Hello,

We equip assembly benches for small factories and need a tool spring balancer: a spring reel that hangs over the bench, carries a hand tool on a rope and lifts it away when the worker lets go. We expect to sell 20,000 a year.

The tools weigh 2.5 to 5 kg and are pulled down by up to 2 m. At any setting the pull should grow by no more than 25 N over that travel, or wrists tire. The worker sets the lift by hand, up or down, without tools, in steps of 100 g or less. Workers turn the tool about as they use it, and the rope must not twist up. We want two years of use, about 100,000 pulls.

Reels hang side by side, so each may be 140 mm wide and 80 mm deep. From the gantry's hook to the tool's ring we can spare 250 mm with the rope in. Fitters work overhead, so keep it under 1.5 kg. The gantry hooks are 6 mm round steel. A separate safety chain for the reel ends in a link of 8 mm wire. The tools carry a ring of 4 mm wire, which must clip on with one hand and not jump off.

Nothing that carries the tool may part under a brief pull of 490 N. The halls are dry but dusty, −10 to 50 °C, and gloves are often oily.

To meet our shelf price, the reel must leave your factory at 18 euros or less. We know you as a plastics moulding shop with a small metalwork side. You told us that your moulds can have two side slides at most, and that assembly is by hand, with ten minutes for each reel.

Regards,
Purchasing, bench equipment

---

**What the bench asks of the spring**

The heaviest tool pulls with 49 N. With 5% lost to friction, the spring must give 52 N at the rope with the rope in, and still leave the 2 m travel free. The lightest tool needs 26 N. Between them lies a wide range of setting, and the pull may rise by only 25 N over the stroke.

A spring pulls harder the further it is wound, and that rise decides the layout.

**A large drum with the spring inside it**

For a given spring, the rise falls with the square of the drum's radius. I wind the 1.5 mm rope in one layer at a radius of 50.75 mm, so 2 m takes 2000 / 319 = 6.3 turns. With the strip chosen below, the rise at 5 kg is 16 N. At a radius of 40 mm the same strip would give 26 N.

The spring lies inside the rope barrel. A rope spool beside it would add eight turns of 1.8 mm, 14 mm, to a reel that is already 67.5 mm deep, and pass the 80 mm limit. A tapered drum would level the pull, but its small end could not hold the spring, so it runs into the same depth.

The drum holds about 1.9 turns more than the stroke uses. A helical groove keeps the turns apart. Eighteen ribs and four screw bosses in the housing stand about 0.7 mm outside the rope, less than its thickness, so a slack turn cannot climb out.

**The strip: between rise and stress**

The spring is hardened strip, 0.6 x 34 mm and 5.95 m long. It weighs 0.6 x 34 x 5950 x 7.85e-6 = 0.95 kg, which is why nearly everything else large is plastic.

Its rate is 0.133 N m a turn, or 2.6 N at the rope. Strip of 0.7 mm and the same length would be 1.6 times as stiff and rise by 26 N. Strip of 0.5 mm would reach about 2200 MPa at full stroke, the top of its tensile strength. At 0.6 mm the worst stress is 68 N x 50.75 / 2.04 mm³ = 1690 MPa, in strip of 2000 to 2200 MPa. That is high, and the life has to be proved.

The outer end is an open hook that rocks on a rounded edge in the drum's slit, so the strip need not flex sharply there as the outer coil leaves the barrel. The inner end is a bent tang in a slot of the shaft.

**Setting the tension, up and down**

The shaft holds the spring's inner end; turning it sets the pull. A worm drive would hold and lower safely, but at 20:1 the 5.6 turns between the lightest and heaviest setting become 112, and it adds a cut gear pair. I use a ring of twelve saw teeth. Turned clockwise, the knob clicks up in steps of 30°. To go down, the worker grips the knob, pulls it 1.8 mm and lets it turn back.

If the shaft slid with the knob, its slot would drag on the spring's tang with some 2640 / 8 = 330 N between them. So the shaft stays put, and a toothed wheel under the knob slides on a two-armed driver. At the arms' tips the load is 2640 / 17.5 = 151 N. A coil spring of about 47 N presses the teeth home, so a knock on the knob only seats them further.

Wheel, driver and seat are sintered steel: teeth, square and pocket come from the press without cutting. The seat is moulded into the housing by six ears.

**Out of the case without wearing the rope**

The rope leaves the drum at 27° to the outlet and turns over a bell 30 mm across, 20 rope diameters, in a slotted PA6 guide. The guide snaps in and is changed with the rope. On the return, an NBR bumper over the rope's ferrule meets the guide's dished mouth. It ends the travel, keeps the preload and stands oily gloves.

**Hanging, and the path of the load**

The hanger stands over the drum, 20 mm beside its axis, and the rope's line passes about 13 mm on the hanger's other side. So the reel's own weight and the tool's pull work against each other, and the reel leans little: tan = (49 x 13 - 13 x 20) / (49 x 131 + 13 x 83), about 3° with the heaviest tool. With the tool off it leans the other way, about 14° (tan = 20 / 83). The guide is flared on that side and clears a rope pulled up to 12° aslant.

A hanger in the case's corner, 43.5 mm beside the axis, would save 13 mm of height. But the empty reel would then lean about 32° (tan = 43.5 / 70), and with the chain's lug in the other corner the case alone would take about 149 mm. So the chain's lug has the corner on the hanger's side.

At 490 N the 1.4 kN rope has 2.9 times in hand. The hanger's washer presses on the housing with 490 / 36 mm² = 14 MPa, the two sides of its block carry 490 / (2 x 3 x 13) = 6 MPa, and the lug beside the chain hole sees 490 / (2 x 5 x 6) = 8 MPa. Two ribs lead the hanger's pull on towards the housing's front, so that the thin wall bends less.

**Moulded where it can be**

The 18 euro aim decides for a moulded ABS housing and cover. A die-cast case would be bought in, trimmed and painted. The housing parts through the outlet's axis, so its two slides form outlet and hanger hole; the chain hole and the window for the guide's barb lie along the pull. The drum is acetal, which runs on the steel shaft without bushes, and also needs just two slides. Its acetal lid is welded on, so a worn reel is replaced shut, with the spring inside. Knob and cap are glass-filled PA6 for the hand's torque and pull. The shaft is turned from free-cutting bar.

Rope, snap hook, screws, nut, pin, retaining ring and washers are bought. The hook has a sprung gate for one-handed use and a swivel to keep twist out of the rope.

**Ten minutes at the bench**

The greased spring goes into the drum behind a guard. Shaft, lid, rope, front washer and ring complete the reel unit. Guide and hanger are fitted to the housing, the rope is led out, and the reel goes in from the back, followed by washer, cover and four screws. From the front come driver, knob with its wheel, lock spring, cap and one M6 screw. Last, the rope's end is looped through its eye with the hook linked on, swaged, and covered by the bumper.

**Check against the brief**

- Tools of 2.5 to 5 kg: met by calculation; the 5% friction is assumed and to be tested.
- Travel 2 m: met. The rope runs about 0.6 m further before its stop. The knob has no stop, though: wound more than two turns past 5 kg, the spring shortens the stroke. From about a third of a turn past it, the spring goes solid before the rope's stop holds, and a 490 N pull would put 490 x 50.75 = 25 N m on the lock. The knob's turns must be limited.
- Rise of 25 N: missed for the lightest tools. It is 16 N at 5 kg but an estimated 28 N at 2.5 kg, where much of the strip still lies idle on the barrel. It comes right from about 3 kg. The rope's radius must grow to 50.75 x √(28 / 25) = 53.7 mm; the case widens by 6 mm, the strip's stress rises by about 3% and only about 1.5 turns are left past 5 kg, so the spare rope must be cut to less than that. As the 28 N is an estimate and this only just reaches 25 N, the rise is to be measured on a trial drum.
- Steps of 100 g: met. The worst is at 2.5 kg, nearly 7 N a turn / 12 = 0.6 N, or 60 g.
- Setting by hand: no tools needed, but stiff, and to be tested with users. At 5 kg the knob takes about 3 N m, and parting the greased teeth about 90 N.
- One-handed clipping: met by the gate, which opens about 9 mm for the 4 mm ring. Jumping off: the gate shuts from inside, about 2 mm past the hook's tip; a ring twisted across it is to be tested.
- Rope twist: likely missed. The plain swivel drags with about 49 x 0.15 x 2 = 15 N mm, while 2 m of the thin rope resists a turn with an estimated 1 N mm. A ball-bearing swivel must replace it, within the 250 - 235 = 15 mm of headroom left, and be tested.
- Width of 140 mm: met. With a tool on it is 118 mm, or about 121 mm leaning. With the tool off, the reel takes 58 mm on one side and about 62 mm to the hook on the other, 120 mm. The larger drum adds about 6 mm.
- Depth: met, 69.3 mm with the knob pulled.
- Headroom: met, about 229 mm. With the larger drum it becomes about 229 + 6 = 235 mm, to be checked on the new layout.
- Mass: met as drawn, 1.32 of 1.5 kg. The larger drum and the parts still to come must share the 180 g left.
- Gantry hook, chain and tool ring: met, with 7.2, 10 and 12.2 mm clear.
- 490 N: to be tested, above all the swaged ferrule and the housing's wall under the hanger.
- 100,000 pulls: to be tested, with the spring's hook and slit included.
- −10 to 50 °C, dust and oil: to be tested. The cover's lip hinders dust, but nothing is sealed.
- Two slides: met. Ten minutes: to be tested.
- 18 euros: not costed. Parts, labour and the moulds' share at 20,000 a year must be added up before release. Moulded case and bearings, pressed lock parts and catalogue hardware serve it.

Two weak spots remain. If the spring breaks, nothing catches the tool before the rope runs out; the chain only keeps the reel from falling. The drum needs a catch that locks it when the rope leaves the reel faster than a hand pulls, but never as it runs back in; its shock is to be tested. It costs parts and, together with the teeth below, must fit in the 80 - 69.3 = 10.7 mm of depth left. And the driver's tips must stay greased, or the lock spring may fail to reseat the teeth, and the knob may spin back and drop the tool. A second ring of teeth must hold the wheel before the seat frees it, one step a pull: 67 pulls from 5 to 2.5 kg, and more with the larger drum.

**A tool overhead needs its catch**

The larger drum, the drum's catch, the second ring of teeth, the limit to the knob's turns and the ball-bearing swivel are not in the model that follows. All five hold up release, and must be settled before the moulds are cut, as all but the swivel may alter a moulded part.

design.py (build123d, millimetres) builds the pieces and their assembly, and ends with product, the parts list, where each made piece names the folder of its shop programs. Its other words: bodies: what moves as one, the first standing still; joins: how the copies of a body hold; joints: a tree, each at 0 in the pose drawn; after: joints that move first; holds_by: the pair that keeps a setting, or hand, or load; flexible: thin and springy; stops: copies that meet at the end of a range; couples: gears, screws, belts and cables; springs: their two ends; cables: drawn only; order: each copy with the way it comes from, and how far; show: about six seconds of the product at work; stands: false if it is held, hung or bolted down; mounted: what a wall, door or bench holds; set: formed after fitting; slack: loose by nature, but captive; along: threaded on before the wire is fixed; in_place: wound, tied or threaded where it sits; carries: the load of its use; yearly: how many are made in a year; spec: the ratings, loads, sizes and flows of such a product. Part 1 of 2:

FILE: design.py
"""Tool spring balancer, 2.5 to 5 kg, 2 m of rope."""
from math import acos, atan2, cos, degrees, hypot, pi, radians, sin, sqrt, tan

from build123d import *


BASE = (Align.CENTER, Align.CENTER, Align.MIN)
WALL, DRAFT, CORE_DRAFT, PLAY = 2.5, 1, 0.6, 0.2

# Housing; heights are from the back face
BODY_R, FRONT_R, RIM_R, ROOM_R, MOUTH_R = 58, 57.5, 57.7, 55, 55.4
SEAM_Z, PARTING_Z, LUG_Z, FRONT_Z = 5.5, 30, 36, 44
CEILING_Z = FRONT_Z - 2.2
LUG_X, LUG_Y, LUG_T, CHAIN_D, CHAIN_AT = 56.5, 60, 3, 10, (46, 50)
OUTLET_X, OUTLET_Y, OUTLET_D, OUTLET_BORE, OUTLET_L = -63, 32, 17.5, 13.5, 26
HANGER_TOP, HANGER_Y, HANGER_WALL, HANGER_BLOCK, HANGER_DROP, HANGER_HOLE = 69.5, 20, 4.5, 16, 7, 4.2
NUT_AF, NUT_H, NUT_HEX_H, NUT_ROOF = 7, 5, 3.2, 1.5  # ISO 10511 M4 and the roof over its room
ARROW_R, ARROW_FROM, ARROW_TO, ARROW_H, ARROW_W, BAR_AT, BAR_L = 44, 5, -24, 0.3, 1, (36.5, -26.5), 5
KEEPERS, KEEPER_R, KEEPER_Z = 24, 52.1, 8  # ribs that keep a slack rope in its groove
SCOOP_R, SCOOP_DEPTH, SCOOP_ANGLE = 20, 1, 137  # the wall gives way to the rope beside the outlet

# Back cover and its screws
COVER_T, THRUST_Z, LIP_H, LIP_W, LIP_PLAY, RIB = 2, 2.4, 2, 1.4, 0.35, 1.7
SCREWS, SCREW_R, SCREW_D, SCREW_L, SCREW_Z, PAN_D, PAN_H = 4, 54.6, 2.2, 9.5, 3.2, 4.2, 1.8
PILOT_D, PILOT_L, CLEAR_D, SINK_D, BOSS_D = 1.75, 9, 2.6, 4.5, 4.6

# Drum, lid and thrust washers (DIN 988: bore, outside, thickness)
BACK_WASHER, FRONT_WASHER = (8, 14, 0.5), (12, 18, 0.5)
LID_Z = THRUST_Z + BACK_WASHER[2]
LID_TOP, WEB_Z, DRUM_TOP, HUB_TOP = 4.5, 39.1, 40.9, 42.3
LID_R, LID_HUB_D, LID_HUB_TOP = 48.6, 10.6, 7.4
CAVITY_R, CAVITY_MOUTH_R, BARREL_R, FLANGE_R = 47.25, 47.55, 50, 51.4
FLANGE_Z, FLANGE_T = 8.5, 1.8
RIDGE_H, RIDGE_ROOT, RIDGE_TIP, RIDGE_GAP = 0.55, 0.75, 0.3, 2
ANCHOR_R, ANCHOR_Z, ANCHOR_WALL, ANCHOR_FLAT, ANCHOR_FROM, ANCHOR_TO = 49, 16.4, 1.5, 0.45, 85, 102

# Rope and its stop. Nearly two turns stay on the drum at the end of the stroke
ROPE_D, ROPE_SWAGED, ROPE_PITCH, ROPE_Z, ROPE_TURNS, STROKE = 1.5, 1.3, 1.8, 21.2, 8, 2000
ROPE_R, ROPE_START, LEAD_ANGLE = BARREL_R + ROPE_D / 2, 160, 20
STOP_W, STOP_T, STOP_L = 7.1, 2.3, 7

# Power spring
# Over the stroke the pull goes from 26 to 54 N at the 2.5 kg setting, and from 52 to 68 N (1700 MPa) at the 5 kg setting.
# There it would go solid 2.2 turns further on, at 74 N; the rope runs out first.
STRIP_T, STRIP_W = 0.6, 34
STRIP_Z = (LID_TOP + WEB_Z) / 2
TANG_TIP, TANG_BEND = 5.7, 1.2
HOOK_BEND, HOOK_WRAP, HOOK_LEG = 1.2, 150, 0.6  # an open hook, which rocks as the outer coil leaves the barrel
END_CURL = 45  # degrees before the hook in which the free strip keeps the barrel's curve
SLIT_PLAY, SLIT_LEAD, SLIT_MOUTH = 0.05, 3, (-5, 2.5)  # the hook's play in the drum's slit, its lead-in, and the span under the back flange
OPEN_R, OPEN_TURNS, OPEN_PITCH = 10, 19, 1.3
PACK_TURNS, PACK_PITCH = 12, 0.7  # the packed coils touch, and are drawn 0.1 apart
PACK_R = CAVITY_R - PACK_PITCH / 2
PIVOT_R = PACK_R + HOOK_BEND
PACK = [PACK_R - k * PACK_PITCH / 2 for k in range(2 * PACK_TURNS, -1, -1)]
COIL_RADII = [8.9, 8.4] + [OPEN_R + k * OPEN_PITCH / 2 for k in range(2 * OPEN_TURNS)] + PACK  # at each half turn
FITTED_TURNS = (len(COIL_RADII) - 1) / 2
STRIP_L = sum(pi * (a + b) / 2 for a, b in zip(COIL_RADII, COIL_RADII[1:]))
MODULUS, LEAST_PULL, MOST_PULL, SOLID_PULL, EFFICIENCY = 206000, 24.5, 49, 74, 0.95

# Tension lock. A coil spring keeps the saw teeth of the knob's wheel in those of the seat; pulling the knob parts them.
# The shaft stays where it is. The greased wheel slides on the tips of its driver, which bear 150 N at the 5 kg setting.
TEETH, TOOTH_H, TOOTH_BASE, TOOTH_LAND, TOOTH_RAKE, TOOTH_START = 12, 1.2, 4.2, 0.6, 3, 12
TEETH_R, TEETH_OUT_R, SEAT_R, SEAT_Z, SEAT_T = 9.5, 12.5, 13, 44.2, 3.7
EARS, EAR_W, EAR_R = 6, 5, 14.5
WHEEL_R, WHEEL_T, WHEEL_WEB, LIFT = 19.5, 5.5, 1.6, 1.8
DRIVER_L, DRIVER_W, DRIVER_HUB, DRIVER_T = 35, 5, 15.5, 3.2
STUD_R, PEG_D, PEG_H, WHEEL_SINK = 15.7, 4, 3, 1.9  # two pegs and two screws join knob and wheel
SEAT_TOP = SEAT_Z + SEAT_T
WHEEL_Z = SEAT_TOP + TOOTH_H
WHEEL_TOP, DRIVER_Z = WHEEL_Z + WHEEL_T, WHEEL_Z + 0.3
TOWER_R, TOWER_TOP = 16.5, WHEEL_Z - 0.3
COIL_WIRE, COIL_D, COIL_TOP = 1.4, 16.6, 65.4

# Shaft
TAIL_D, ARBOR_D, JOURNAL_D, NECK_D = 8, 16, 11, 8.6
SHAFT_Z, ARBOR_Z, ARBOR_TOP, SHAFT_TOP = 0.1, 8.4, 38.5, 62.2
SQUARE_AF, SLOT_W, SLOT_FLOOR, SLOT_Y = 9, 3, 5.6, -2.35
GROOVE_D, GROOVE_W = 10.5, 1.1  # circlip DIN 471, 11 x 1
CLIP_T, CLIP_BACK, CLIP_LUG, CLIP_LUG_W, CLIP_GAP, CLIP_HOLE = 1, 1.8, 3.3, 3, 2.4, 1.5
CLIP_Z = SEAT_Z - CLIP_T
THREAD_D, THREAD_L, TAP_DRILL_D, TAP_DRILL_L = 6, 9.3, 5, 12  # M6 x 1; drilled depth to the point

# Knob, and the cap that stands in its crown
KNOB_ANGLE, SPAN, ARM_W, ARM_R, RIM_W = -43, 66, 28, 4.5, 2.3
COLLAR_D, COLLAR_Z, PLATE_Z, KNOB_TOP = 44, 54.5, 60, 67.5
CROWN_D, CAP_D, CAP_TOP = 24.5, 17.2, 67.2
SLEEVE_D, NOSE_D = 13.2, 11.4  # the cap's steps
CAP_FLAT = 0.5  # keeps the mark of the mould's gate off the crown
HEAD_D, HEAD_Z, KNOB_SCREW_L = 11.3, 66.5, 12  # ISO 7046 M6 x 12

# Rope guide, bumper, ferrule and eyes
GUIDE_D, GUIDE_T = 16.5, 2
GUIDE_L, GUIDE_MOUTH, GUIDE_FLATS = 19, 10, (-3.7, 5)
THROAT_W, THROAT_H, THROAT_DEPTH, BELL_R = 3, 9.2, 11.5, 15
BARB_AT, BARB_L, BARB_W, BARB_H = 3.5, 3.5, 3, 0.6
BUMPER_D, BUMPER_L, BUMPER_LIP = 12, 20, 0.4
BUMPER_NOSE, BUMPER_DOME, BUMPER_GRIP = 5.5, 8, 0.5
DOME_X = OUTLET_X - GUIDE_T - sqrt(BUMPER_DOME ** 2 - GUIDE_MOUTH ** 2 / 4)
FERRULE_D, FERRULE_L = 6.5, 12
EYE_D, EYE_WALL, EYE_R, EYE_BEND, EYE_SPLAY, EYE_SHORT = 2.4, 0.35, 4.9, 3.6, 29, 1.5
LEG_Y, LEG_L, LEG_TAIL = 0.8, 12.2, 1.5  # the rope's two parts in the ferrule
HANGER_WIRE, HANGER_R, HANGER_NECK, HANGER_X, HANGER_WRAP = 3.6, 5.4, 4, 79.5, 305  # the eye's end stops short of the neck
HANGER_TAIL, HANGER_M, HANGER_THREAD, HANGER_WASHER = 56, 4, 10, (4, 8, 0.5)  # M4 x 0.7
PIN_D, PIN_L, PIN_WALL, PIN_AT = 1.5, 8, 0.3, 2.6  # spring pin ISO 8752 behind the nut

# Swivel snap hook; lengths are from the middle of its strap's loop. The bow works at 110 MPa under 5 kg
STRAP_T, STRAP_W, STRAP_R, SWIVEL_D, SWIVEL_L, SWIVEL_PIN = 1, 4.5, 3.6, 11, 11.5, 3
SHANK_W, SHANK_H, SHANK_END, RIVET_X, RIVET_D = 9, 6, 19.5, 15.5, 2
BOW_X, BOW_R, BOW_T, BOW_W = 43, 7.2, 2.2, 5
GATE_T, GATE_W, GATE_SWING, GATE_SPRING_X, GATE_SPRING_D, GATE_WIRE = 1.2, 4, 20, 24.5, 5.5, 0.7
BACK_SPLAY, TIP_WRAP = 8, 198  # the back leans out from the shank, and the bow wraps round to the tip
GATE_Y, GATE_SPRING_L, CUP_D, CUP_H = -4.6, 7.7, 7, 4.5  # the gate spring's seats

YAW, DROOP, ROLL, SWING, LINK_SLACK = 15, 17, -17.5, 48, 3.5

# Bent pieces as a bender feeds them: a length, or (angle, centre-line radius)
*HALF_COILS, END_R = [(a + b) / 2 for a, b in zip(COIL_RADII, COIL_RADII[1:])]
STRIP_MOVES = [COIL_RADII[0] - TANG_BEND - TANG_TIP, (90, TANG_BEND), *[(180, r) for r in HALF_COILS],
               (180 - END_CURL, END_R), (END_CURL, END_R), (-HOOK_WRAP, HOOK_BEND), HOOK_LEG]
EYE_SIDE = ((EYE_R + EYE_BEND) * cos(radians(EYE_SPLAY)) - EYE_BEND - LEG_Y) / sin(radians(EYE_SPLAY))
EYE_X = BUMPER_NOSE + LEG_L + (EYE_R + EYE_BEND) * sin(radians(EYE_SPLAY)) + EYE_SIDE * cos(radians(EYE_SPLAY))
EYE_BOW = (180 + 2 * EYE_SPLAY, EYE_R)
EYE_MOVES = [EYE_SIDE - EYE_SHORT, EYE_BOW, EYE_SIDE - EYE_SHORT]
EYE_START = (EYE_SHORT - EYE_SIDE, -EYE_R, 0)
LOOP_MOVES = [LEG_TAIL + LEG_L, (-EYE_SPLAY, EYE_BEND), EYE_SIDE, EYE_BOW, EYE_SIDE, (-EYE_SPLAY, EYE_BEND), LEG_L + LEG_TAIL]
NECK_ANGLE = degrees(acos(HANGER_NECK / (HANGER_NECK + HANGER_R)))
HANGER_MOVES = [HANGER_X - HANGER_TAIL - (HANGER_NECK + HANGER_R) * sin(radians(NECK_ANGLE)), (-NECK_ANGLE, HANGER_NECK), (HANGER_WRAP, HANGER_R)]

# The rope runs straight out of its stop and bends onto the barrel; it leaves on the tangent that runs to the guide's bell
LEAD_RUN = (ROPE_R - ANCHOR_R) / tan(radians(LEAD_ANGLE / 2))
LEAD_R = ROPE_R - LEAD_RUN / sin(radians(LEAD_ANGLE))
THROAT_X, BELL_Y = OUTLET_X + THROAT_DEPTH, OUTLET_Y + THROAT_W / 2 + BELL_R
LEAVE_ANGLE = degrees(atan2(BELL_Y, THROAT_X) - acos((ROPE_R + BELL_R + ROPE_D / 2) / hypot(THROAT_X, BELL_Y)))
ROPE_WRAP = ROPE_TURNS + (LEAVE_ANGLE - KNOB_ANGLE - ROPE_START) / 360


def spring_bend(along, pull):
    """The strip's curvature so far from the tang, at this pull on the rope, with no barrel round it."""
    wound_r = sqrt(ARBOR_D ** 2 / 4 + along * STRIP_T / pi)
    return 1 / wound_r - (SOLID_PULL - pull) * ROPE_R / (MODULUS * STRIP_W * STRIP_T ** 3 / 12)


def spring_turns(pull):
    """The spring's turns at this pull; coils that would open further lie packed in the barrel."""
    return sum(max(spring_bend(s, pull), 1 / sqrt(CAVITY_R ** 2 - (STRIP_L - s) * STRIP_T / pi)) for s in range(round(STRIP_L))) / (2 * pi)


def polar(r, angle, z=0):
    return (r * cos(radians(angle)), r * sin(radians(angle)), z)


def section(*corners, plane=Plane.XZ):
    """A closed outline through (u, v) corners; a third number rounds that corner."""
    with BuildSketch(plane) as outline:
        Polygon(*[c[:2] for c in corners], align=None)
        for u, v, r in (c for c in corners if len(c) == 3):
            fillet(outline.vertices().sort_by_distance((u, v))[0], r)
    return outline.sketch


def bent(start, moves):
    """The centre line of a bent piece that sets off along +x."""
    with BuildLine() as line:
        at, way = Vector(start), Vector(1, 0)
        for move in moves:
            edge = JernArc(at, way, move[1], move[0]) if isinstance(move, tuple) else Line(at, at + way * move)
            at, way = edge @ 1, edge % 1
    return line.wire()


def driver_outline(play, z):
    """A hub with two arms."""
    with BuildSketch(Plane.XY.offset(z)) as outline:
        Circle(DRIVER_HUB / 2 + play)
        Rectangle(DRIVER_L + 2 * play, DRIVER_W + 2 * play)
        fillet(outline.vertices(), 0.6)
    return outline.sketch


def eared(z, angle=0):
    """The lock seat's outline."""
    with BuildSketch(Plane.XY.offset(z)) as outline:
        Circle(SEAT_R)
        with PolarLocations(SEAT_R - 1, EARS, angle):
            RectangleRounded(2 * (EAR_R - SEAT_R + 1), EAR_W, 0.6)
    return outline.sketch


def lug_outline(inset, plane):
    """The hanger's lug over the drum and the chain's in the corner: their sides run into the wall."""
    x, y, root, top = LUG_X - inset, LUG_Y - inset, FRONT_R - inset, HANGER_TOP - inset
    half = HANGER_BLOCK / 2 + 0.5 - inset * tan(radians(22.5))  # the hanger's lug widens at 45 degrees
    return section((0, 0), (x, HANGER_Y - half - top + x), (top, HANGER_Y - half, 1), (top, HANGER_Y + half, 1), (x, HANGER_Y + half + top - x, 3),
                   (x, y, 1), (0, root), plane=plane)


def drum_room():
    with BuildPart() as room:
        revolve(section((0, SEAM_Z), (MOUTH_R, SEAM_Z), (ROOM_R, CEILING_Z, 0.8), (0, CEILING_Z)), Axis.Z)
        with BuildSketch(Plane.XY.offset(SEAM_Z)):
            with PolarLocations(MOUTH_R + SCOOP_DEPTH - SCOOP_R, 1, SCOOP_ANGLE):
                Circle(SCOOP_R)
        extrude(amount=PARTING_Z + OUTLET_D / 2 - SEAM_Z - 1, taper=CORE_DRAFT)
    return room.part


def pilot(depth):
    """The hole for a thread-forming screw, with its lead-in."""
    with BuildPart(mode=Mode.PRIVATE) as hole:
        revolve(section((0, 0), (SCREW_D / 2 + 0.05, 0), (PILOT_D / 2, 0.4), (PILOT_D / 2 - 0.08, depth), (0, depth)), Axis.Z)
    return hole.part


def make_housing():
    parting = Plane.XY.offset(PARTING_Z)
    outlet = Plane((OUTLET_X, OUTLET_Y, PARTING_Z), x_dir=(0, 1, 0), z_dir=(1, 0, 0))
    beside_outlet = (135, 150)
    keeper_angles = [a for a in range(0, 360, 360 // KEEPERS) if a % (360 // SCREWS) and a not in beside_outlet]
    with BuildPart() as housing:
        extrude(lug_outline(0, parting), LUG_Z - PARTING_Z, taper=DRAFT)
        with BuildSketch(parting):  # the lugs are cored from behind
            add(lug_outline(LUG_T, Plane.XY))
            Circle(BODY_R, mode=Mode.SUBTRACT)
            with Locations(CHAIN_AT):
                Circle(CHAIN_D / 2 + LUG_T + 0.5, mode=Mode.SUBTRACT)
            with Locations((LUG_X, HANGER_Y)):
                Rectangle(4 * HANGER_BLOCK, HANGER_BLOCK, mode=Mode.SUBTRACT)
        extrude(amount=LUG_Z - PARTING_Z - LUG_T, mode=Mode.SUBTRACT)
        with BuildSketch(parting):  # block for the hanger's nut
            with Locations((HANGER_TOP, HANGER_Y)):
                Rectangle(2 * HANGER_BLOCK, HANGER_BLOCK, align=(Align.MAX, Align.CENTER))
        extrude(amount=-HANGER_DROP, taper=DRAFT)
        with BuildSketch(parting.offset(-HANGER_DROP)):  # the room that the nut turns in
            with Locations((HANGER_TOP - HANGER_WALL + HANGER_DROP * tan(radians(CORE_DRAFT)), HANGER_Y)):
                Rectangle(HANGER_BLOCK, HANGER_BLOCK - 2 * LUG_T, align=(Align.MAX, Align.CENTER))
        extrude(amount=HANGER_DROP + LUG_Z - PARTING_Z - NUT_ROOF, taper=CORE_DRAFT, mode=Mode.SUBTRACT)
        with BuildSketch(parting):  # the wall ends this room and stops the hanger's tail; it stands upright here to free the core
            Circle(BODY_R)
            with Locations((LUG_X, HANGER_Y)):
                Rectangle(2 * HANGER_BLOCK, HANGER_BLOCK - LUG_T, mode=Mode.INTERSECT)
        extrude(amount=LUG_Z - PARTING_Z - 1)
        with BuildSketch(Plane.XY.offset(LUG_Z)):  # two ribs lead the hanger's pull on towards the front
            with Locations((HANGER_TOP - LUG_T, HANGER_Y)), GridLocations(0, HANGER_BLOCK - LUG_T, 1, 2):
                Rectangle(HANGER_BLOCK + LUG_T, RIB, align=(Align.MAX, Align.CENTER))
        extrude(amount=FRONT_Z - LUG_Z - 1.5, taper=DRAFT)
        revolve(section((0, SEAM_Z), (RIM_R, SEAM_Z, 0.4), (BODY_R, PARTING_Z), (FRONT_R, FRONT_Z, 1), (TOWER_R + 0.2, FRONT_Z, 0.8),
                        (TOWER_R, TOWER_TOP, 0.6), (0, TOWER_TOP)), Axis.Z)
        with BuildSketch(outlet):
            Circle(OUTLET_D / 2)
        extrude(amount=OUTLET_L)
        add(drum_room(), mode=Mode.SUBTRACT)

        # the lock seat is moulded in, with plastic over and under its ears
        extrude(eared(SEAT_Z, KNOB_ANGLE), SEAT_T, mode=Mode.SUBTRACT)
        revolve(section((0, CEILING_Z), (SEAT_R + 0.3, CEILING_Z), (SEAT_R, SEAT_Z), (SEAT_R, SEAT_TOP), (SEAT_R + 0.1, TOWER_TOP), (0, TOWER_TOP)),
                Axis.Z, mode=Mode.SUBTRACT)

        with BuildSketch(Plane.XY.offset(CEILING_Z + 0.5)):  # keeper ribs
            with Locations([Rot(Z=a) * Pos(KEEPER_R, 0) for a in keeper_angles]):
                Rectangle(RIM_R - KEEPER_R - 1, RIB, align=(Align.MIN, Align.CENTER))
        extrude(amount=KEEPER_Z - CEILING_Z - 0.5, taper=CORE_DRAFT)
        with BuildSketch(Plane.XY.offset(CEILING_Z + 0.5)):  # screw bosses, which keep the rope too
            with PolarLocations(KEEPER_R, SCREWS):
                RectangleRounded(RIM_R - KEEPER_R - 0.6, BOSS_D + 0.6, 1, align=(Align.MIN, Align.CENTER))
        extrude(amount=SEAM_Z - CEILING_Z - 0.5, taper=CORE_DRAFT)
        with Locations((0, 0, SEAM_Z)), PolarLocations(SCREW_R, SCREWS):
            add(pilot(PILOT_L), mode=Mode.SUBTRACT)

        with BuildSketch(outlet):
            Circle(OUTLET_BORE / 2)
        extrude(amount=OUTLET_L, taper=CORE_DRAFT, mode=Mode.SUBTRACT)
        with BuildSketch(parting.offset(-OUTLET_D / 2)):  # window for the guide's barb
            with Locations((OUTLET_X + BARB_AT + BARB_L / 2, OUTLET_Y)):
                Rectangle(BARB_L + 2 * PLAY, BARB_W + 2 * PLAY)
        extrude(amount=OUTLET_D / 4, taper=DRAFT, mode=Mode.SUBTRACT)
        with BuildSketch(Plane.YZ.offset(HANGER_TOP)):  # the hanger swivels here
            with Locations((HANGER_Y, PARTING_Z)):
                Circle(HANGER_HOLE / 2)
        extrude(amount=-HANGER_WALL - 1, mode=Mode.SUBTRACT)

        with Locations((*CHAIN_AT, PARTING_Z)):  # for the safety chain
            Cone(CHAIN_D / 2, CHAIN_D / 2 + 0.1, LUG_Z - PARTING_Z, align=BASE, mode=Mode.SUBTRACT)
        with BuildSketch(Plane.XY.offset(FRONT_Z)):  # raised arrow, with a bar ahead of it: this way for more pull
            SlotArc(Edge.make_circle(ARROW_R, start_angle=ARROW_TO, end_angle=ARROW_FROM), ARROW_W)
            with Locations(BAR_AT):
                Rectangle(ARROW_W, BAR_L)
            with PolarLocations(ARROW_R, 1, ARROW_TO):
                Polygon((-2, 0.5), (0, -4), (2, 0.5), align=None)
        extrude(amount=ARROW_H)
    return housing.part


def make_back_cover():
    lip_r, lip_top = MOUTH_R - LIP_PLAY, SEAM_Z + LIP_H
    with BuildPart() as cover:
        revolve(section((TAIL_D / 2, 0), (RIM_R - 0.1, 0, 0.5), (RIM_R, SEAM_Z), (lip_r, SEAM_Z), (lip_r - 0.1, lip_top, 0.5), (lip_r - LIP_W, lip_top),
                        (lip_r - LIP_W - 0.1, COVER_T, 0.8), (BACK_WASHER[1] / 2 + 0.5, COVER_T), (BACK_WASHER[1] / 2, THRUST_Z), (TAIL_D / 2, THRUST_Z)), Axis.Z)
        with BuildSketch(Plane.XY.offset(COVER_T)):
            with PolarLocations(SCREW_R, SCREWS):
                Circle(SINK_D / 2 + 1.3)
            Circle(MOUTH_R + 1, mode=Mode.INTERSECT)
        extrude(amount=SEAM_Z - COVER_T, taper=DRAFT)
        with Locations((0, 0, SEAM_Z)), PolarLocations(SCREW_R, SCREWS):  # the lip stops at the housing's bosses
            Box(2 * BOSS_D, 2 * BOSS_D, LIP_H, align=BASE, mode=Mode.SUBTRACT)
        with PolarLocations(SCREW_R, SCREWS):
            Cone(SINK_D / 2 + 0.05, SINK_D / 2, SCREW_Z, align=BASE, mode=Mode.SUBTRACT)
            Cylinder(CLEAR_D / 2, SEAM_Z, align=BASE, mode=Mode.SUBTRACT)
    return cover.part


def make_knob():
    floor_z, bore_r = PLATE_Z + WALL, CAP_D / 2 + PLAY
    with BuildPart() as knob:
        with BuildSketch(Plane.XY.offset(PLATE_Z)) as cross:
            Rectangle(SPAN, ARM_W)
            Rectangle(ARM_W, SPAN)
            fillet(cross.vertices(), ARM_R)
        extrude(amount=KNOB_TOP - PLATE_Z, taper=DRAFT)
        with BuildSketch(Plane.XY.offset(KNOB_TOP)):
            offset(cross.sketch_local, -RIM_W)
        extrude(amount=floor_z - KNOB_TOP, taper=DRAFT, mode=Mode.SUBTRACT)
        fillet(knob.edges().group_by(Axis.Z)[-1], 0.6)
        fillet(knob.edges().filter_by_position(Axis.Z, floor_z - 0.1, floor_z + 0.1), 0.6)
        revolve(section((0, floor_z), (CROWN_D / 2 + 0.1, floor_z), (CROWN_D / 2, KNOB_TOP, 0.6), (0, KNOB_TOP)), Axis.Z)
        with Locations((0, 0, PLATE_Z)):  # the crown slides on the cap
            Cone(bore_r, bore_r + 0.1, KNOB_TOP - PLATE_Z, align=BASE, mode=Mode.SUBTRACT)
        revolve(section((WHEEL_R + 0.3, COLLAR_Z), (COLLAR_D / 2 - 0.2, COLLAR_Z, 0.5), (COLLAR_D / 2 - 0.1, PLATE_Z), (WHEEL_R + 0.2, PLATE_Z)), Axis.Z)
        with BuildSketch(Plane.XY.offset(PLATE_Z)):  # four bosses carry the lock wheel
            with PolarLocations(STUD_R + 1.3, 4, 45):
                RectangleRounded(BOSS_D + 3.2, BOSS_D + 0.6, 1.5)
        extrude(amount=WHEEL_TOP - PLATE_Z, taper=DRAFT)
        with Locations((0, 0, WHEEL_TOP - PEG_H)), PolarLocations(STUD_R, 2, 45):
            Cone(PEG_D / 2 - 0.1, PEG_D / 2 - 0.05, PEG_H, align=BASE)
            add(pilot(PLATE_Z - WHEEL_TOP + PEG_H), mode=Mode.SUBTRACT)
        with Locations((0, 0, WHEEL_TOP)), PolarLocations(STUD_R, 2, -45):
            add(pilot(PLATE_Z - WHEEL_TOP + 1.1), mode=Mode.SUBTRACT)
    return knob.part


def make_knob_cap():
    """It is screwed onto the shaft's end. Its flange backs the lock spring, its step ends the knob's lift, its nose keeps the driver down."""
    foot, step, shank_r, head_r = DRIVER_Z + DRIVER_T + PLAY, WHEEL_TOP + LIFT, THREAD_D / 2 + PLAY, HEAD_D / 2 + PLAY
    bore_r, cone_top = (NECK_D + PLAY) / 2, HEAD_Z - 0.5 + PLAY
    with BuildPart() as cap:
        revolve(section((bore_r + 0.05, foot), (NOSE_D / 2 - 0.05, foot, 0.3), (NOSE_D / 2, step), (SLEEVE_D / 2, step), (SLEEVE_D / 2 + 0.1, COIL_TOP, 0.2),
                        (CAP_D / 2, COIL_TOP), (CAP_D / 2 - 0.05, CAP_TOP, 0.5), (head_r + 0.05, CAP_TOP, 0.3), (head_r, cone_top),
                        (shank_r, cone_top - head_r + shank_r), (shank_r, SHAFT_TOP), (bore_r - 0.05, SHAFT_TOP)), Axis.Z)
        split(bisect_by=Plane.YZ.offset(CAP_D / 2 - CAP_FLAT), keep=Keep.BOTTOM)
    return cap.part


def spring_slit():
    """The spring's hook rocks on the round edge of this slit and fills it, so that the rope's squeeze on the barrel passes through the hook."""
    edge_r, face_y = HOOK_BEND - STRIP_T / 2 - SLIT_PLAY, HOOK_BEND + STRIP_T / 2
    inside, tongue_r, flange_top = CAVITY_R - 1, PIVOT_R + edge_r, FLANGE_Z + FLANGE_T
    with BuildPart() as slit:
        for bottom, top, outside, back, ahead in ((LID_Z, flange_top, BARREL_R + 0.1, *SLIT_MOUTH), (flange_top, WEB_Z, FLANGE_R, -HOOK_LEG - 2 * PLAY, face_y)):
            with BuildSketch(Plane.XY.offset(bottom)):
                Polygon((inside, 0), (tongue_r, 0), (tongue_r, back), (outside, back), (outside, ahead), (inside, ahead), align=None)
                with Locations((PIVOT_R, 0)):
                    Circle(edge_r, mode=Mode.SUBTRACT)
            extrude(amount=top - bottom)
        extrude(section((face_y, flange_top), (SLIT_MOUTH[1], flange_top), (face_y, flange_top + SLIT_LEAD), plane=Plane.YZ.offset(inside)), FLANGE_R - inside)
    return slit.part


def make_drum():
    """The spring lies inside the barrel, the rope in a helical groove on it."""
    bore_r, hub_r = (JOURNAL_D + PLAY) / 2, FRONT_WASHER[1] / 2 - 0.5
    pad, floor = (STOP_W + PLAY) / 2 + ANCHOR_WALL, ROPE_D / 2 + 0.05
    with BuildPart() as drum:
        revolve(section((LID_R, LID_Z), (BARREL_R, LID_Z), (BARREL_R, FLANGE_Z), (FLANGE_R, FLANGE_Z + 0.2), (FLANGE_R, FLANGE_Z + FLANGE_T - 0.2),
                        (BARREL_R, FLANGE_Z + FLANGE_T), (BARREL_R, WEB_Z + 0.6), (FLANGE_R, WEB_Z + 0.8), (FLANGE_R, DRUM_TOP), (hub_r + 0.3, DRUM_TOP),
                        (hub_r, HUB_TOP), (bore_r, HUB_TOP), (bore_r, WEB_Z), (CAVITY_R, WEB_Z, 0.3), (CAVITY_MOUTH_R, LID_TOP), (LID_R, LID_TOP)), Axis.Z)
        flank = [(BARREL_R - RIDGE_H, RIDGE_ROOT - RIDGE_TIP / 2), (BARREL_R + RIDGE_H, RIDGE_TIP / 2)]
        with BuildLine(mode=Mode.PRIVATE) as turn:  # each turn of the ridge ends at the spring's slit
            Helix(ROPE_PITCH, ROPE_PITCH * (360 - RIDGE_GAP) / 360, BARREL_R)
        ridge = sweep(section(*flank, *[(r, -z) for r, z in flank[::-1]]), turn.wire(), is_frenet=True, mode=Mode.PRIVATE)
        with Locations([Pos(Z=ROPE_Z + ROPE_PITCH * (k + 0.5 + (RIDGE_GAP / 2 - ROPE_START) / 360)) * Rot(Z=RIDGE_GAP / 2) for k in range(ROPE_TURNS + 1)]):
            add(ridge)

        # anchor: a pad outside and a flat inside make room for a pocket, into which the rope draws its stop
        revolve(section((BARREL_R - 1, ANCHOR_Z - pad - 0.3), (FLANGE_R, ANCHOR_Z - pad), (FLANGE_R, ANCHOR_Z + pad), (BARREL_R - 1, ANCHOR_Z + pad + 0.3),
                        plane=Plane.XZ.rotated((0, 0, ANCHOR_FROM))), Axis.Z, ANCHOR_TO - ANCHOR_FROM)
        extrude(section((CAVITY_MOUTH_R - ANCHOR_FLAT, LID_TOP), (CAVITY_MOUTH_R + 0.5, LID_TOP), (CAVITY_MOUTH_R + 0.5, WEB_Z), (CAVITY_R - ANCHOR_FLAT, WEB_Z),
                        plane=Plane.YZ), STOP_L + 2, both=True)
        with BuildSketch(Plane.YZ.offset(-STOP_L / 2)):
            with Locations((ANCHOR_R, ANCHOR_Z)):
                RectangleRounded(STOP_T + 0.1, STOP_W + PLAY, 0.8)
        extrude(amount=3 * STOP_L, taper=-CORE_DRAFT, mode=Mode.SUBTRACT)
        with BuildSketch(Plane.XY.offset(ANCHOR_Z)):
            with Locations((0, ANCHOR_R - floor)):
                Rectangle(LEAD_RUN, 2 * WALL, align=(Align.MAX, Align.MIN))
            with Locations((-LEAD_RUN, ANCHOR_R)):
                Rectangle(LEAD_RUN, 4 * WALL, align=(Align.MAX, Align.CENTER))
            with Locations((-LEAD_RUN, ANCHOR_R - LEAD_R)):
                Circle(LEAD_R - floor, mode=Mode.SUBTRACT)
        extrude(amount=floor, both=True, mode=Mode.SUBTRACT)

        # a flat stiffens the slit's far edge and leads the next coil over the hook
        extrude(section((CAVITY_MOUTH_R - STRIP_T, LID_TOP), (CAVITY_MOUTH_R + 0.5, LID_TOP), (CAVITY_MOUTH_R + 0.5, WEB_Z), (CAVITY_R - STRIP_T, WEB_Z),
                        plane=Plane.XZ.offset(-HOOK_BEND)), sqrt(2 * CAVITY_R * STRIP_T), dir=(0, 1, 0))
        add(spring_slit(), mode=Mode.SUBTRACT)  # the back flange bridges it
    return drum.part


def make_drum_lid():
    """It carries the drum's back bearing."""
    # its rim is a shear joint for ultrasonic welding, drawn as it is once welded
    with BuildPart() as lid:
        revolve(section((TAIL_D / 2, LID_Z), (LID_R, LID_Z), (LID_R, LID_TOP), (LID_HUB_D / 2, LID_TOP, 0.3), (LID_HUB_D / 2 - 0.1, LID_HUB_TOP),
                        (TAIL_D / 2, LID_HUB_TOP, 0.3)), Axis.Z)
    return lid.part


def shaft_outline():
    """Radius and height of the turned shaft's corners, from tail to top."""
    tail, arbor, journal, neck, neck_z, c = (TAIL_D - PLAY) / 2, ARBOR_D / 2, JOURNAL_D / 2, NECK_D / 2, DRIVER_Z + DRIVER_T, 0.4
    return [(tail - c, SHAFT_Z), (tail, SHAFT_Z + c), (tail, ARBOR_Z), (arbor - c, ARBOR_Z), (arbor, ARBOR_Z + c), (arbor, ARBOR_TOP - c),
            (arbor - c, ARBOR_TOP), (journal, ARBOR_TOP), (journal, neck_z - c), (journal - c, neck_z), (neck, neck_z), (neck, SHAFT_TOP - c / 2), (neck - c / 2, SHAFT_TOP)]


def make_shaft():
    with BuildPart() as shaft:
        revolve(section((0, SHAFT_Z), *shaft_outline(), (THREAD_D / 2, SHAFT_TOP), (THREAD_D / 2, SHAFT_TOP - THREAD_L), (TAP_DRILL_D / 2, SHAFT_TOP - THREAD_L),
                        (TAP_DRILL_D / 2, SHAFT_TOP - TAP_DRILL_L + TAP_DRILL_D / 2 * tan(radians(20))), (0, SHAFT_TOP - TAP_DRILL_L)), Axis.Z)
        with BuildSketch(Plane.XY.offset(CLIP_Z)):
            Circle(JOURNAL_D / 2)
            Circle(GROOVE_D / 2, mode=Mode.SUBTRACT)
        extrude(amount=GROOVE_W, mode=Mode.SUBTRACT)
        with Locations((0, 0, DRIVER_Z)), PolarLocations((SQUARE_AF - PLAY) / 2 + 2, 4):  # square for the driver
            Box(4, ARBOR_D, DRIVER_T, align=BASE, mode=Mode.SUBTRACT)
        with Locations((SLOT_FLOOR + 2, SLOT_Y, ARBOR_Z)):  # slot for the spring's tang
            Box(4, SLOT_W, ARBOR_TOP - ARBOR_Z, align=BASE, mode=Mode.SUBTRACT)
    return shaft.part


def saw_teeth(z, start):
    """A ring of face teeth whose steep flanks look clockwise."""
    lean = TOOTH_H / 2 * tan(radians(TOOTH_RAKE))
    with BuildPart() as teeth:
        flank = section((-lean, z), (TOOTH_BASE, z), (TOOTH_LAND, z + TOOTH_H), (lean, z + TOOTH_H), plane=Plane.YZ.offset(TEETH_R))
        tooth = extrude(flank, TEETH_OUT_R - TEETH_R, mode=Mode.PRIVATE)
        with PolarLocations(0, TEETH, start):
            add(tooth)
        Cylinder(TEETH_OUT_R, z + TOOTH_H, align=BASE, mode=Mode.INTERSECT)
    return teeth.part


def make_lock_wheel():
    """It lies teeth down under the knob, with the driver in its pocket and the lock spring on its web."""
    with BuildPart() as wheel:
        Cylinder(WHEEL_R, WHEEL_T, align=BASE)
        add(saw_teeth(WHEEL_T, TOOTH_START))
        extrude(driver_outline(PLAY, WHEEL_WEB), WHEEL_T, mode=Mode.SUBTRACT)
        Hole(NOSE_D / 2 + PLAY)
        with PolarLocations(STUD_R, 2, -45):
            Hole(PEG_D / 2 + 0.05)
        with PolarLocations(STUD_R, 2, 45), Locations((0, 0, WHEEL_T - WHEEL_SINK)):
            Hole(CLEAR_D / 2)
            Cylinder(SINK_D / 2, WHEEL_SINK, align=BASE, mode=Mode.SUBTRACT)
    return wheel.part


def make_lock_driver():
    with BuildPart() as driver:
        extrude(driver_outline(0, 0), DRIVER_T)
        with BuildSketch():
            Circle((JOURNAL_D + PLAY) / 2)
            Rectangle(SQUARE_AF, SQUARE_AF, mode=Mode.INTERSECT)
        extrude(amount=DRIVER_T, mode=Mode.SUBTRACT)
    return driver.part


def make_lock_seat():
    with BuildPart() as seat:
        extrude(eared(0), SEAT_T)
        add(saw_teeth(SEAT_T, -TOOTH_START))
        Hole((JOURNAL_D + PLAY) / 2)
    return seat.part


def make_power_spring():
    with BuildPart() as spring:
        with BuildSketch(Plane.YZ.offset(TANG_TIP)):
            with Locations((-TANG_BEND, 0)):
                Rectangle(STRIP_T, STRIP_W)
        sweep(path=bent((TANG_TIP, -TANG_BEND), STRIP_MOVES))
    return spring.part


def ring(bore, outside, length):
    with BuildPart() as tube:
        Cylinder(outside / 2, length, align=BASE)
        Hole(bore / 2)
    return tube.part


def make_lock_spring():
    return ring(COIL_D - 2 * COIL_WIRE, COIL_D, COIL_TOP - WHEEL_TOP)


def make_rope_stop():
    """As pressed flat on the rope."""
    with BuildPart() as stop:
        with BuildSketch(Plane.YZ):
            SlotOverall(STOP_W, STOP_T, rotation=90)
            Circle(ROPE_SWAGED / 2, mode=Mode.SUBTRACT)
        extrude(amount=STOP_L)
    return stop.part


def make_rope():
    """What lies on the drum: from the stop into the groove, and round in one layer."""
    share = ROPE_WRAP / ROPE_TURNS
    at_stop = Plane((-STOP_L / 2, ANCHOR_R, ANCHOR_Z), z_dir=(1, 0, 0))
    on_barrel = 90 + LEAD_ANGLE
    with BuildPart() as rope:
        with BuildLine():
            turn = Helix(ROPE_PITCH, ROPE_PITCH * share, ROPE_R, mode=Mode.PRIVATE)
            turns = [Pos(Z=ROPE_Z + k * ROPE_PITCH * share) * Rot(Z=ROPE_START + k * 360 * share) * turn for k in range(ROPE_TURNS)]
            lead = Line(at_stop.origin, (-LEAD_RUN, ANCHOR_R, ANCHOR_Z))
            bend = TangentArc(lead @ 1, polar(ROPE_R, on_barrel, ANCHOR_Z), tangent=lead % 1)
            rising = [polar(ROPE_R + 0.02, on_barrel + f * (ROPE_START - on_barrel), ANCHOR_Z + (ROPE_Z - ANCHOR_Z) * sin(f * pi / 2) ** 2) for f in (0.25, 0.5, 0.75)]
            Spline(bend @ 1, *rising, turns[0] @ 0, tangents=(bend % 1, turns[0] % 0))
            add(turns)
        with BuildSketch(at_stop):
            Circle(ROPE_D / 2)
        sweep()
        with BuildSketch(at_stop):
            Circle(ROPE_SWAGED / 2)
        extrude(amount=STOP_L)
    return rope.part


def make_rope_guide():
    """The rope bends over a bell of 20 rope diameters, in a slot along which it follows the drum's groove."""
    shank_r, throat_r, side = (OUTLET_BORE - PLAY) / 2, THROAT_H / 2, THROAT_W / 2
    near, far = GUIDE_FLATS
    with BuildPart() as passage:
        with BuildSketch(Plane.YZ):
            add(section((-GUIDE_MOUTH, GUIDE_T), (near + 0.5, GUIDE_T, 2), (-side, -THROAT_DEPTH, BELL_R), (near + 1.2, -GUIDE_L), (shank_r, -GUIDE_L),
                        (side - 0.2, -THROAT_DEPTH), (far - 1.3, GUIDE_T, 1.5), (GUIDE_MOUTH, GUIDE_T), (0, GUIDE_D), plane=Plane.XY))
            with Locations((0, -GUIDE_L)):
                Rectangle(shank_r, GUIDE_L - THROAT_DEPTH + 2, align=(Align.MIN, Align.MIN))
            with Locations((side + BELL_R, -THROAT_DEPTH)):
                Circle(BELL_R, mode=Mode.SUBTRACT)
        extrude(amount=GUIDE_D, both=True)
        revolve(section((0, GUIDE_T), (GUIDE_MOUTH / 2 + 0.5, GUIDE_T), (throat_r + 0.2, 0, 4), (throat_r, -THROAT_DEPTH, BELL_R), (throat_r + 1.15, -GUIDE_L), (0, -GUIDE_L)),
                Axis.Z, mode=Mode.INTERSECT)
    with BuildPart() as guide:
        revolve(section((0, 0), (shank_r, 0), (shank_r - 0.2, -GUIDE_L, 0.3), (0, -GUIDE_L)), Axis.Z)
        # the flats let the outlet go oval while the barb passes
        extrude(section((near - 0.6, 0), (near, -GUIDE_L), (far - 0.2, -GUIDE_L), (far, 0), plane=Plane.YZ), GUIDE_D, both=True, mode=Mode.INTERSECT)
        extrude(section((1 - shank_r, -BARB_AT), (-shank_r - BARB_H, -BARB_AT), (-shank_r - BARB_H, -BARB_AT - 0.6), (0.3 - shank_r, -BARB_AT - BARB_L),
                        (1 - shank_r, -BARB_AT - BARB_L)), BARB_W / 2, both=True)
        revolve(section((0, 0), (GUIDE_D / 2, 0), (GUIDE_D / 2 - 0.1, GUIDE_T, 0.8), (0, GUIDE_T)), Axis.Z)
        add(passage.part, mode=Mode.SUBTRACT)
        with Locations((0, 0, OUTLET_X - DOME_X)):  # the bumper's seat
            Sphere(BUMPER_DOME, mode=Mode.SUBTRACT)
    return guide.part


def make_bumper():
    """A lipped sleeve whose domed nose seats in the guide's mouth."""
    r = BUMPER_D / 2
    with BuildPart() as bumper:
        with BuildSketch(Plane.XZ):
            with Locations((0, BUMPER_DOME)):
                Circle(BUMPER_DOME)
                Rectangle(2 * BUMPER_DOME, BUMPER_L, align=(Align.CENTER, Align.MIN))
            add(section((0, 0), (r - PLAY, 0), (r, BUMPER_L - 2.5, 2), (r + BUMPER_LIP, BUMPER_L - 1.2, 1), (r + BUMPER_LIP, BUMPER_L), (0, BUMPER_L), plane=Plane.XY),
                mode=Mode.INTERSECT)
        revolve()
        with Locations((0, 0, BUMPER_NOSE)):  # stretches over the ferrule
            Cylinder((FERRULE_D - BUMPER_GRIP) / 2, BUMPER_L, align=BASE, mode=Mode.SUBTRACT)
        with BuildSketch():
            SlotCenterToCenter(2 * LEG_Y, ROPE_D + PLAY, rotation=90)
        extrude(amount=BUMPER_NOSE, mode=Mode.SUBTRACT)
    return bumper.part


def make_ferrule():
    """As swaged round both parts of the rope, which lose a quarter of their section."""
    with BuildPart() as ferrule:
        with BuildSketch(Plane.YZ):
            Circle(FERRULE_D / 2)
            with GridLocations(2 * LEG_Y, 0, 2, 1):
                Circle(ROPE_SWAGED / 2, mode=Mode.SUBTRACT)
        extrude(amount=FERRULE_L)
    return ferrule.part


def make_rope_loop():
    """The rope's outer end: through the ferrule, round inside the end eye, and back through the ferrule."""
    start = (-LEG_TAIL, -LEG_Y, 0)
    with BuildPart() as loop:
        with BuildSketch(Plane(start, z_dir=(1, 0, 0))):
            Circle(ROPE_D / 2)
        sweep(path=bent(start, LOOP_MOVES))
        add(make_ferrule(), mode=Mode.SUBTRACT)
    return loop.part


def make_end_eye():
    """A tube thimble: the rope inside it carries the load."""
    with BuildPart() as eye:
        with BuildSketch(Plane(EYE_START, z_dir=(1, 0, 0))):
            Circle(EYE_D / 2)
            Circle(EYE_D / 2 - EYE_WALL, mode=Mode.SUBTRACT)
        sweep(path=bent(EYE_START, EYE_MOVES))
    return eye.part


def make_hanger():
    with BuildPart() as hanger:
        with BuildSketch(Plane.YZ):
            Circle(HANGER_WIRE / 2)
        sweep(path=bent((0, 0), HANGER_MOVES))
        with BuildSketch(Plane.YZ):
            Circle(HANGER_M / 2)
        extrude(amount=HANGER_THREAD)
        with Locations(Pos(X=PIN_AT) * Rot(X=90)):
            Cylinder(PIN_D / 2, PIN_L, mode=Mode.SUBTRACT)
    return hanger.part


def make_hook_swivel():
    base_x = SWIVEL_L - 1.6
    with BuildPart() as swivel:
        for inset, mode in ((0, Mode.ADD), (STRAP_T, Mode.SUBTRACT)):  # the strap's loop
            r, half = STRAP_R - inset, SWIVEL_D / 2 - 1 - inset
            extrude(section((base_x, -half), (base_x, half), (-r, r, r - 0.2), (-r, -r, r - 0.2)), SWIVEL_D, both=True, mode=mode)
        half = [(-STRAP_R, STRAP_W / 2), (3, STRAP_W / 2), (base_x, SHANK_W / 2)]
        extrude(section(*[(x, -y) for x, y in half], *half[::-1], plane=Plane.XY), SWIVEL_D, both=True, mode=Mode.INTERSECT)
        Cylinder(SWIVEL_D / 2 - 0.6, 2 * SWIVEL_L, rotation=(0, 90, 0), mode=Mode.INTERSECT)
        revolve(section((base_x, SWIVEL_PIN / 2 + 0.1), (SWIVEL_L, SWIVEL_PIN / 2 + 0.1), (SWIVEL_L, SWIVEL_D / 2, 0.8), (base_x, SWIVEL_D / 2, 0.5)), Axis.X)
    return swivel.part


def back_y(x):
    """The middle of the hook's back."""
    return BOW_R / cos(radians(BACK_SPLAY)) - (BOW_X - x) * tan(radians(BACK_SPLAY))


def make_hook_body():
    start = SWIVEL_L + 0.1
    with BuildPart() as hook:
        with BuildSketch(Plane.YZ.offset(start)):
            RectangleRounded(SHANK_W, SHANK_H, 1.5)
        extrude(amount=SHANK_END - start)
        with Locations((SHANK_END, -2, 0)):  # fork for the gate
            Box(2 * (SHANK_END - start - 1.2), SHANK_W, GATE_W + PLAY, mode=Mode.SUBTRACT)
        with Locations((RIVET_X, 0, 0)):
            Cylinder(RIVET_D / 2, SHANK_H + 1)
        revolve(section((start, 0), (start, SWIVEL_PIN / 2), (SWIVEL_L - 1.65, SWIVEL_PIN / 2), (SWIVEL_L - 1.65, 2.6), (SWIVEL_L - 3, 2.6, 1), (SWIVEL_L - 3, 0)), Axis.X)
        with BuildLine() as line:
            bow = CenterArc((BOW_X, 0), BOW_R, 90 + BACK_SPLAY, -TIP_WRAP)
            back = Line((SHANK_END - 2, back_y(SHANK_END - 2)), bow @ 0)
        with BuildSketch(Plane(back @ 0, x_dir=(0, 0, 1), z_dir=back % 0)):
            RectangleRounded(BOW_W, BOW_T, 0.6)
        sweep(path=Wire([back, bow]))
        seat = Plane((GATE_SPRING_X, GATE_Y + GATE_SPRING_L, 0))  # cup for the gate spring
        revolve(section((0, 0), (CUP_D / 2, 0), (CUP_D / 2, CUP_H, 2), (0, CUP_H), plane=seat), Axis(seat.origin, seat.y_dir))
    return hook.part


def make_hook_gate():
    tip_y = -BOW_R + BOW_T / 2
    with BuildPart() as gate:
        with BuildSketch():
            with Locations((RIVET_X, 0)):
                Circle(RIVET_D / 2 + GATE_T)
            add(section((RIVET_X - 1, 0), (RIVET_X + 1, GATE_Y + 0.4), (SHANK_END + 1, GATE_Y - GATE_T, 3), (GATE_SPRING_X + 4, GATE_Y - GATE_T), (BOW_X - 2, tip_y + 0.2),
                        (BOW_X + 1, tip_y + 0.1), (BOW_X + 1, tip_y + GATE_T, 0.5), (GATE_SPRING_X + 4, GATE_Y), (SHANK_END + 1, GATE_Y), (RIVET_X + 2.5, GATE_Y + 1.4),
                        (RIVET_X + 1.5, 0), plane=Plane.XY))
            with Locations((RIVET_X, 0)):
                Circle(RIVET_D / 2 + 0.05, mode=Mode.SUBTRACT)
        extrude(amount=GATE_W / 2, both=True)
        seat = Plane((GATE_SPRING_X, GATE_Y, 0))
        revolve(section((0, 0), (CUP_D / 2, 0), (CUP_D / 2, -2 * GATE_T, 2), (0, -2 * GATE_T), plane=seat), Axis(seat.origin, seat.y_dir))
    return gate.part


def make_gate_spring():
    with BuildPart() as spring:
        with BuildLine():
            coil = Helix((GATE_SPRING_L - GATE_WIRE) / 4.5, GATE_SPRING_L - GATE_WIRE, GATE_SPRING_D / 2, (0, 0, GATE_WIRE / 2))
        with BuildSketch(Plane(coil @ 0, z_dir=coil % 0)):
            Circle(GATE_WIRE / 2)
        sweep(is_frenet=True)
    return spring.part


def cross_recess(z, span, depth):
    """The room of a cross recess under a head's top at z."""
    with BuildPart() as recess:
        for plane in (Plane.XZ, Plane.YZ):
            extrude(section((-span / 2, z), (-span / 6, z - depth), (span / 6, z - depth), (span / 2, z), plane=plane), span / 11, both=True)
        with BuildSketch(Plane.XY.offset(z)):
            RegularPolygon(span / 3, 4)
        extrude(amount=-depth * 0.9, taper=20)
    return recess.part


def make_knob_screw():
    r = THREAD_D / 2
    with BuildPart() as screw:
        revolve(section((0, -KNOB_SCREW_L), (r - 0.6, -KNOB_SCREW_L), (r, 0.6 - KNOB_SCREW_L), (r, r - HEAD_D / 2 - 0.5), (HEAD_D / 2, -0.5), (HEAD_D / 2, 0), (0, 0)), Axis.Z)
        add(cross_recess(0, 6.8, 3.2), mode=Mode.SUBTRACT)
    return screw.part


def make_tapping_screw():
    with BuildPart() as screw:
        revolve(section((0, -SCREW_L), (0.2, -SCREW_L), (SCREW_D / 2, 0.8 * SCREW_D - SCREW_L), (SCREW_D / 2, 0), (PAN_D / 2, 0), (PAN_D / 2, PAN_H, 0.8), (0, PAN_H)), Axis.Z)
        add(cross_recess(PAN_H, 2, 1.2), mode=Mode.SUBTRACT)
    return screw.part


def make_hanger_nut():
    with BuildPart() as nut:
        with BuildSketch():
            RegularPolygon(NUT_AF / 2, 6, major_radius=False)
        extrude(amount=NUT_HEX_H)
        revolve(section((0, NUT_HEX_H), (3.3, NUT_HEX_H), (3.3, NUT_H, 0.5), (0, NUT_H)), Axis.Z)
        Hole(HANGER_M / 2)
    return nut.part


def make_retaining_ring():
    inner, lug_x = GROOVE_D / 2, (CLIP_GAP + CLIP_LUG_W) / 2
    hanging = (Align.CENTER, Align.MAX)
    with BuildPart() as clip:
        with BuildSketch():
            with Locations((0, 0.2 * CLIP_BACK)):  # it thins towards its lugs
                Circle(inner + 0.8 * CLIP_BACK)
            Rectangle(CLIP_GAP + 2 * CLIP_LUG_W, GROOVE_D, align=hanging)
            Circle(inner + CLIP_LUG, mode=Mode.INTERSECT)
            Circle(inner, mode=Mode.SUBTRACT)
            Rectangle(CLIP_GAP, GROOVE_D, align=hanging, mode=Mode.SUBTRACT)
            with Locations((0, -sqrt((inner + CLIP_LUG - CLIP_HOLE) ** 2 - lug_x ** 2))), GridLocations(2 * lug_x, 0, 2, 1):
                Circle(CLIP_HOLE / 2, mode=Mode.SUBTRACT)
        extrude(amount=CLIP_T)
    return clip.part

TURNED = Rot(Z=KNOB_ANGLE)
SEAT = TURNED * Pos(Z=SEAT_Z)
SWIVEL_SEAT = Pos(HANGER_TOP - HANGER_WALL, HANGER_Y, PARTING_Z) * Rot(Y=-90)
ROPE_END = Pos(DOME_X, OUTLET_Y, PARTING_Z) * Rot(Z=180 + YAW) * Rot(Y=DROOP) * Rot(X=ROLL) * Pos(X=-BUMPER_DOME)
HOOK = ROPE_END * Pos(X=EYE_X) * Rot(Z=SWING) * Pos(X=EYE_R - LINK_SLACK)

if __name__ == "__main__":
    screw = make_tapping_screw()
    assembly = Compound(children=[
        Location() * make_housing(),  # Housing-1
        Location() * make_back_cover(),  # Back cover-1
        *[place * Pos(Z=SCREW_Z) * Rot(X=180) * screw for place in PolarLocations(SCREW_R, SCREWS)],  # Cover screw
        SEAT * make_lock_seat(),  # Lock seat-1
        Pos(HANGER_TAIL, HANGER_Y, PARTING_Z) * Rot(X=-90) * make_hanger(),  # Hanger-1
        SWIVEL_SEAT * ring(*HANGER_WASHER),  # Hanger washer-1
        SWIVEL_SEAT * Pos(Z=HANGER_WASHER[2]) * make_hanger_nut(),  # Hanger nut-1
        Pos(HANGER_TAIL + PIN_AT, HANGER_Y, PARTING_Z - PIN_L / 2) * ring(PIN_D - 2 * PIN_WALL, PIN_D, PIN_L),  # Hanger pin-1
        Pos(OUTLET_X, OUTLET_Y, PARTING_Z) * Rot(Y=-90) * make_rope_guide(),  # Rope guide-1
        TURNED * make_shaft(),  # Shaft-1
        TURNED * Pos(Z=CLIP_Z) * make_retaining_ring(),  # Retaining ring-1
        TURNED * Pos(Z=DRIVER_Z) * make_lock_driver(),  # Lock driver-1
        TURNED * Pos(Z=WHEEL_TOP) * Rot(X=180) * make_lock_wheel(),  # Lock wheel-1
        *[TURNED * place * Pos(Z=WHEEL_Z + WHEEL_SINK) * Rot(X=180) * screw for place in PolarLocations(STUD_R, 2, -45)],  # Wheel screw
        Pos(Z=WHEEL_TOP) * make_lock_spring(),  # Lock spring-1
        TURNED * make_knob(),  # Knob-1
        Location() * make_knob_cap(),  # Knob cap-1
        Pos(Z=HEAD_Z) * make_knob_screw(),  # Knob screw, thread lock-1
        TURNED * make_drum(),  # Drum-1
        TURNED * make_drum_lid(),  # Drum lid-1
        TURNED * Pos(Z=STRIP_Z) * make_power_spring(),  # Power spring-1
        Pos(Z=THRUST_Z) * ring(*BACK_WASHER),  # Back washer-1
        Pos(Z=HUB_TOP) * ring(*FRONT_WASHER),  # Front washer-1
        TURNED * make_rope(),  # Rope-1
        TURNED * Pos(-STOP_L / 2, ANCHOR_R, ANCHOR_Z) * make_rope_stop(),  # Rope stop-1
        ROPE_END * Rot(Y=90) * make_bumper(),  # Bumper-1
        ROPE_END * Pos(X=BUMPER_NOSE) * make_ferrule(),  # Ferrule-1
        ROPE_END * Pos(X=BUMPER_NOSE) * make_rope_loop(),  # Rope loop-1
        ROPE_END * Pos(X=EYE_X) * Rot(Z=-EYE_SPLAY) * make_end_eye(),  # End eye-1
        HOOK * make_hook_swivel(),  # Hook swivel-1
        HOOK * make_hook_body(),  # Hook body-1
        HOOK * make_hook_gate(),  # Hook gate-1
        HOOK * Pos(GATE_SPRING_X, GATE_Y) * Rot(X=-90) * make_gate_spring(),  # Gate spring-1
    ])


def point(frame, *local):
    return list((frame * Pos(*local)).position)


def way(frame, *local):
    return list((frame * Pos(*local)).position - frame.position)


UP, DOWN, OUT = [0, 0, 1], [0, 0, -1], [-1, 0, 0]
SNAP_HOOK = {"bought": "swivel snap hook 55 mm, pressed C60 steel, hardened 42 HRC, sprung gate, working load 12 kg, proof load 490 N",
             "material": "spring steel", "finish": "zinc steel"}
DRUM_RATIO = degrees(1 / ROPE_R)
SETTING = [round(TEETH * (FITTED_TURNS - spring_turns(pull / EFFICIENCY))) * 360 / TEETH for pull in (MOST_PULL, LEAST_PULL)]  # knob angles
LEAVES = Vector(polar(ROPE_R, LEAVE_ANGLE, ROPE_Z + ROPE_PITCH * ROPE_WRAP))
ON_BELL = Vector(THROAT_X, BELL_Y, (PARTING_Z + LEAVES.Z) / 2) - polar(BELL_R + ROPE_D / 2, LEAVE_ANGLE)
THROAT = Vector(THROAT_X, OUTLET_Y + (THROAT_W - ROPE_D) / 2, (2 * PARTING_Z + LEAVES.Z) / 3)
RUN = (ON_BELL - LEAVES).normalized()
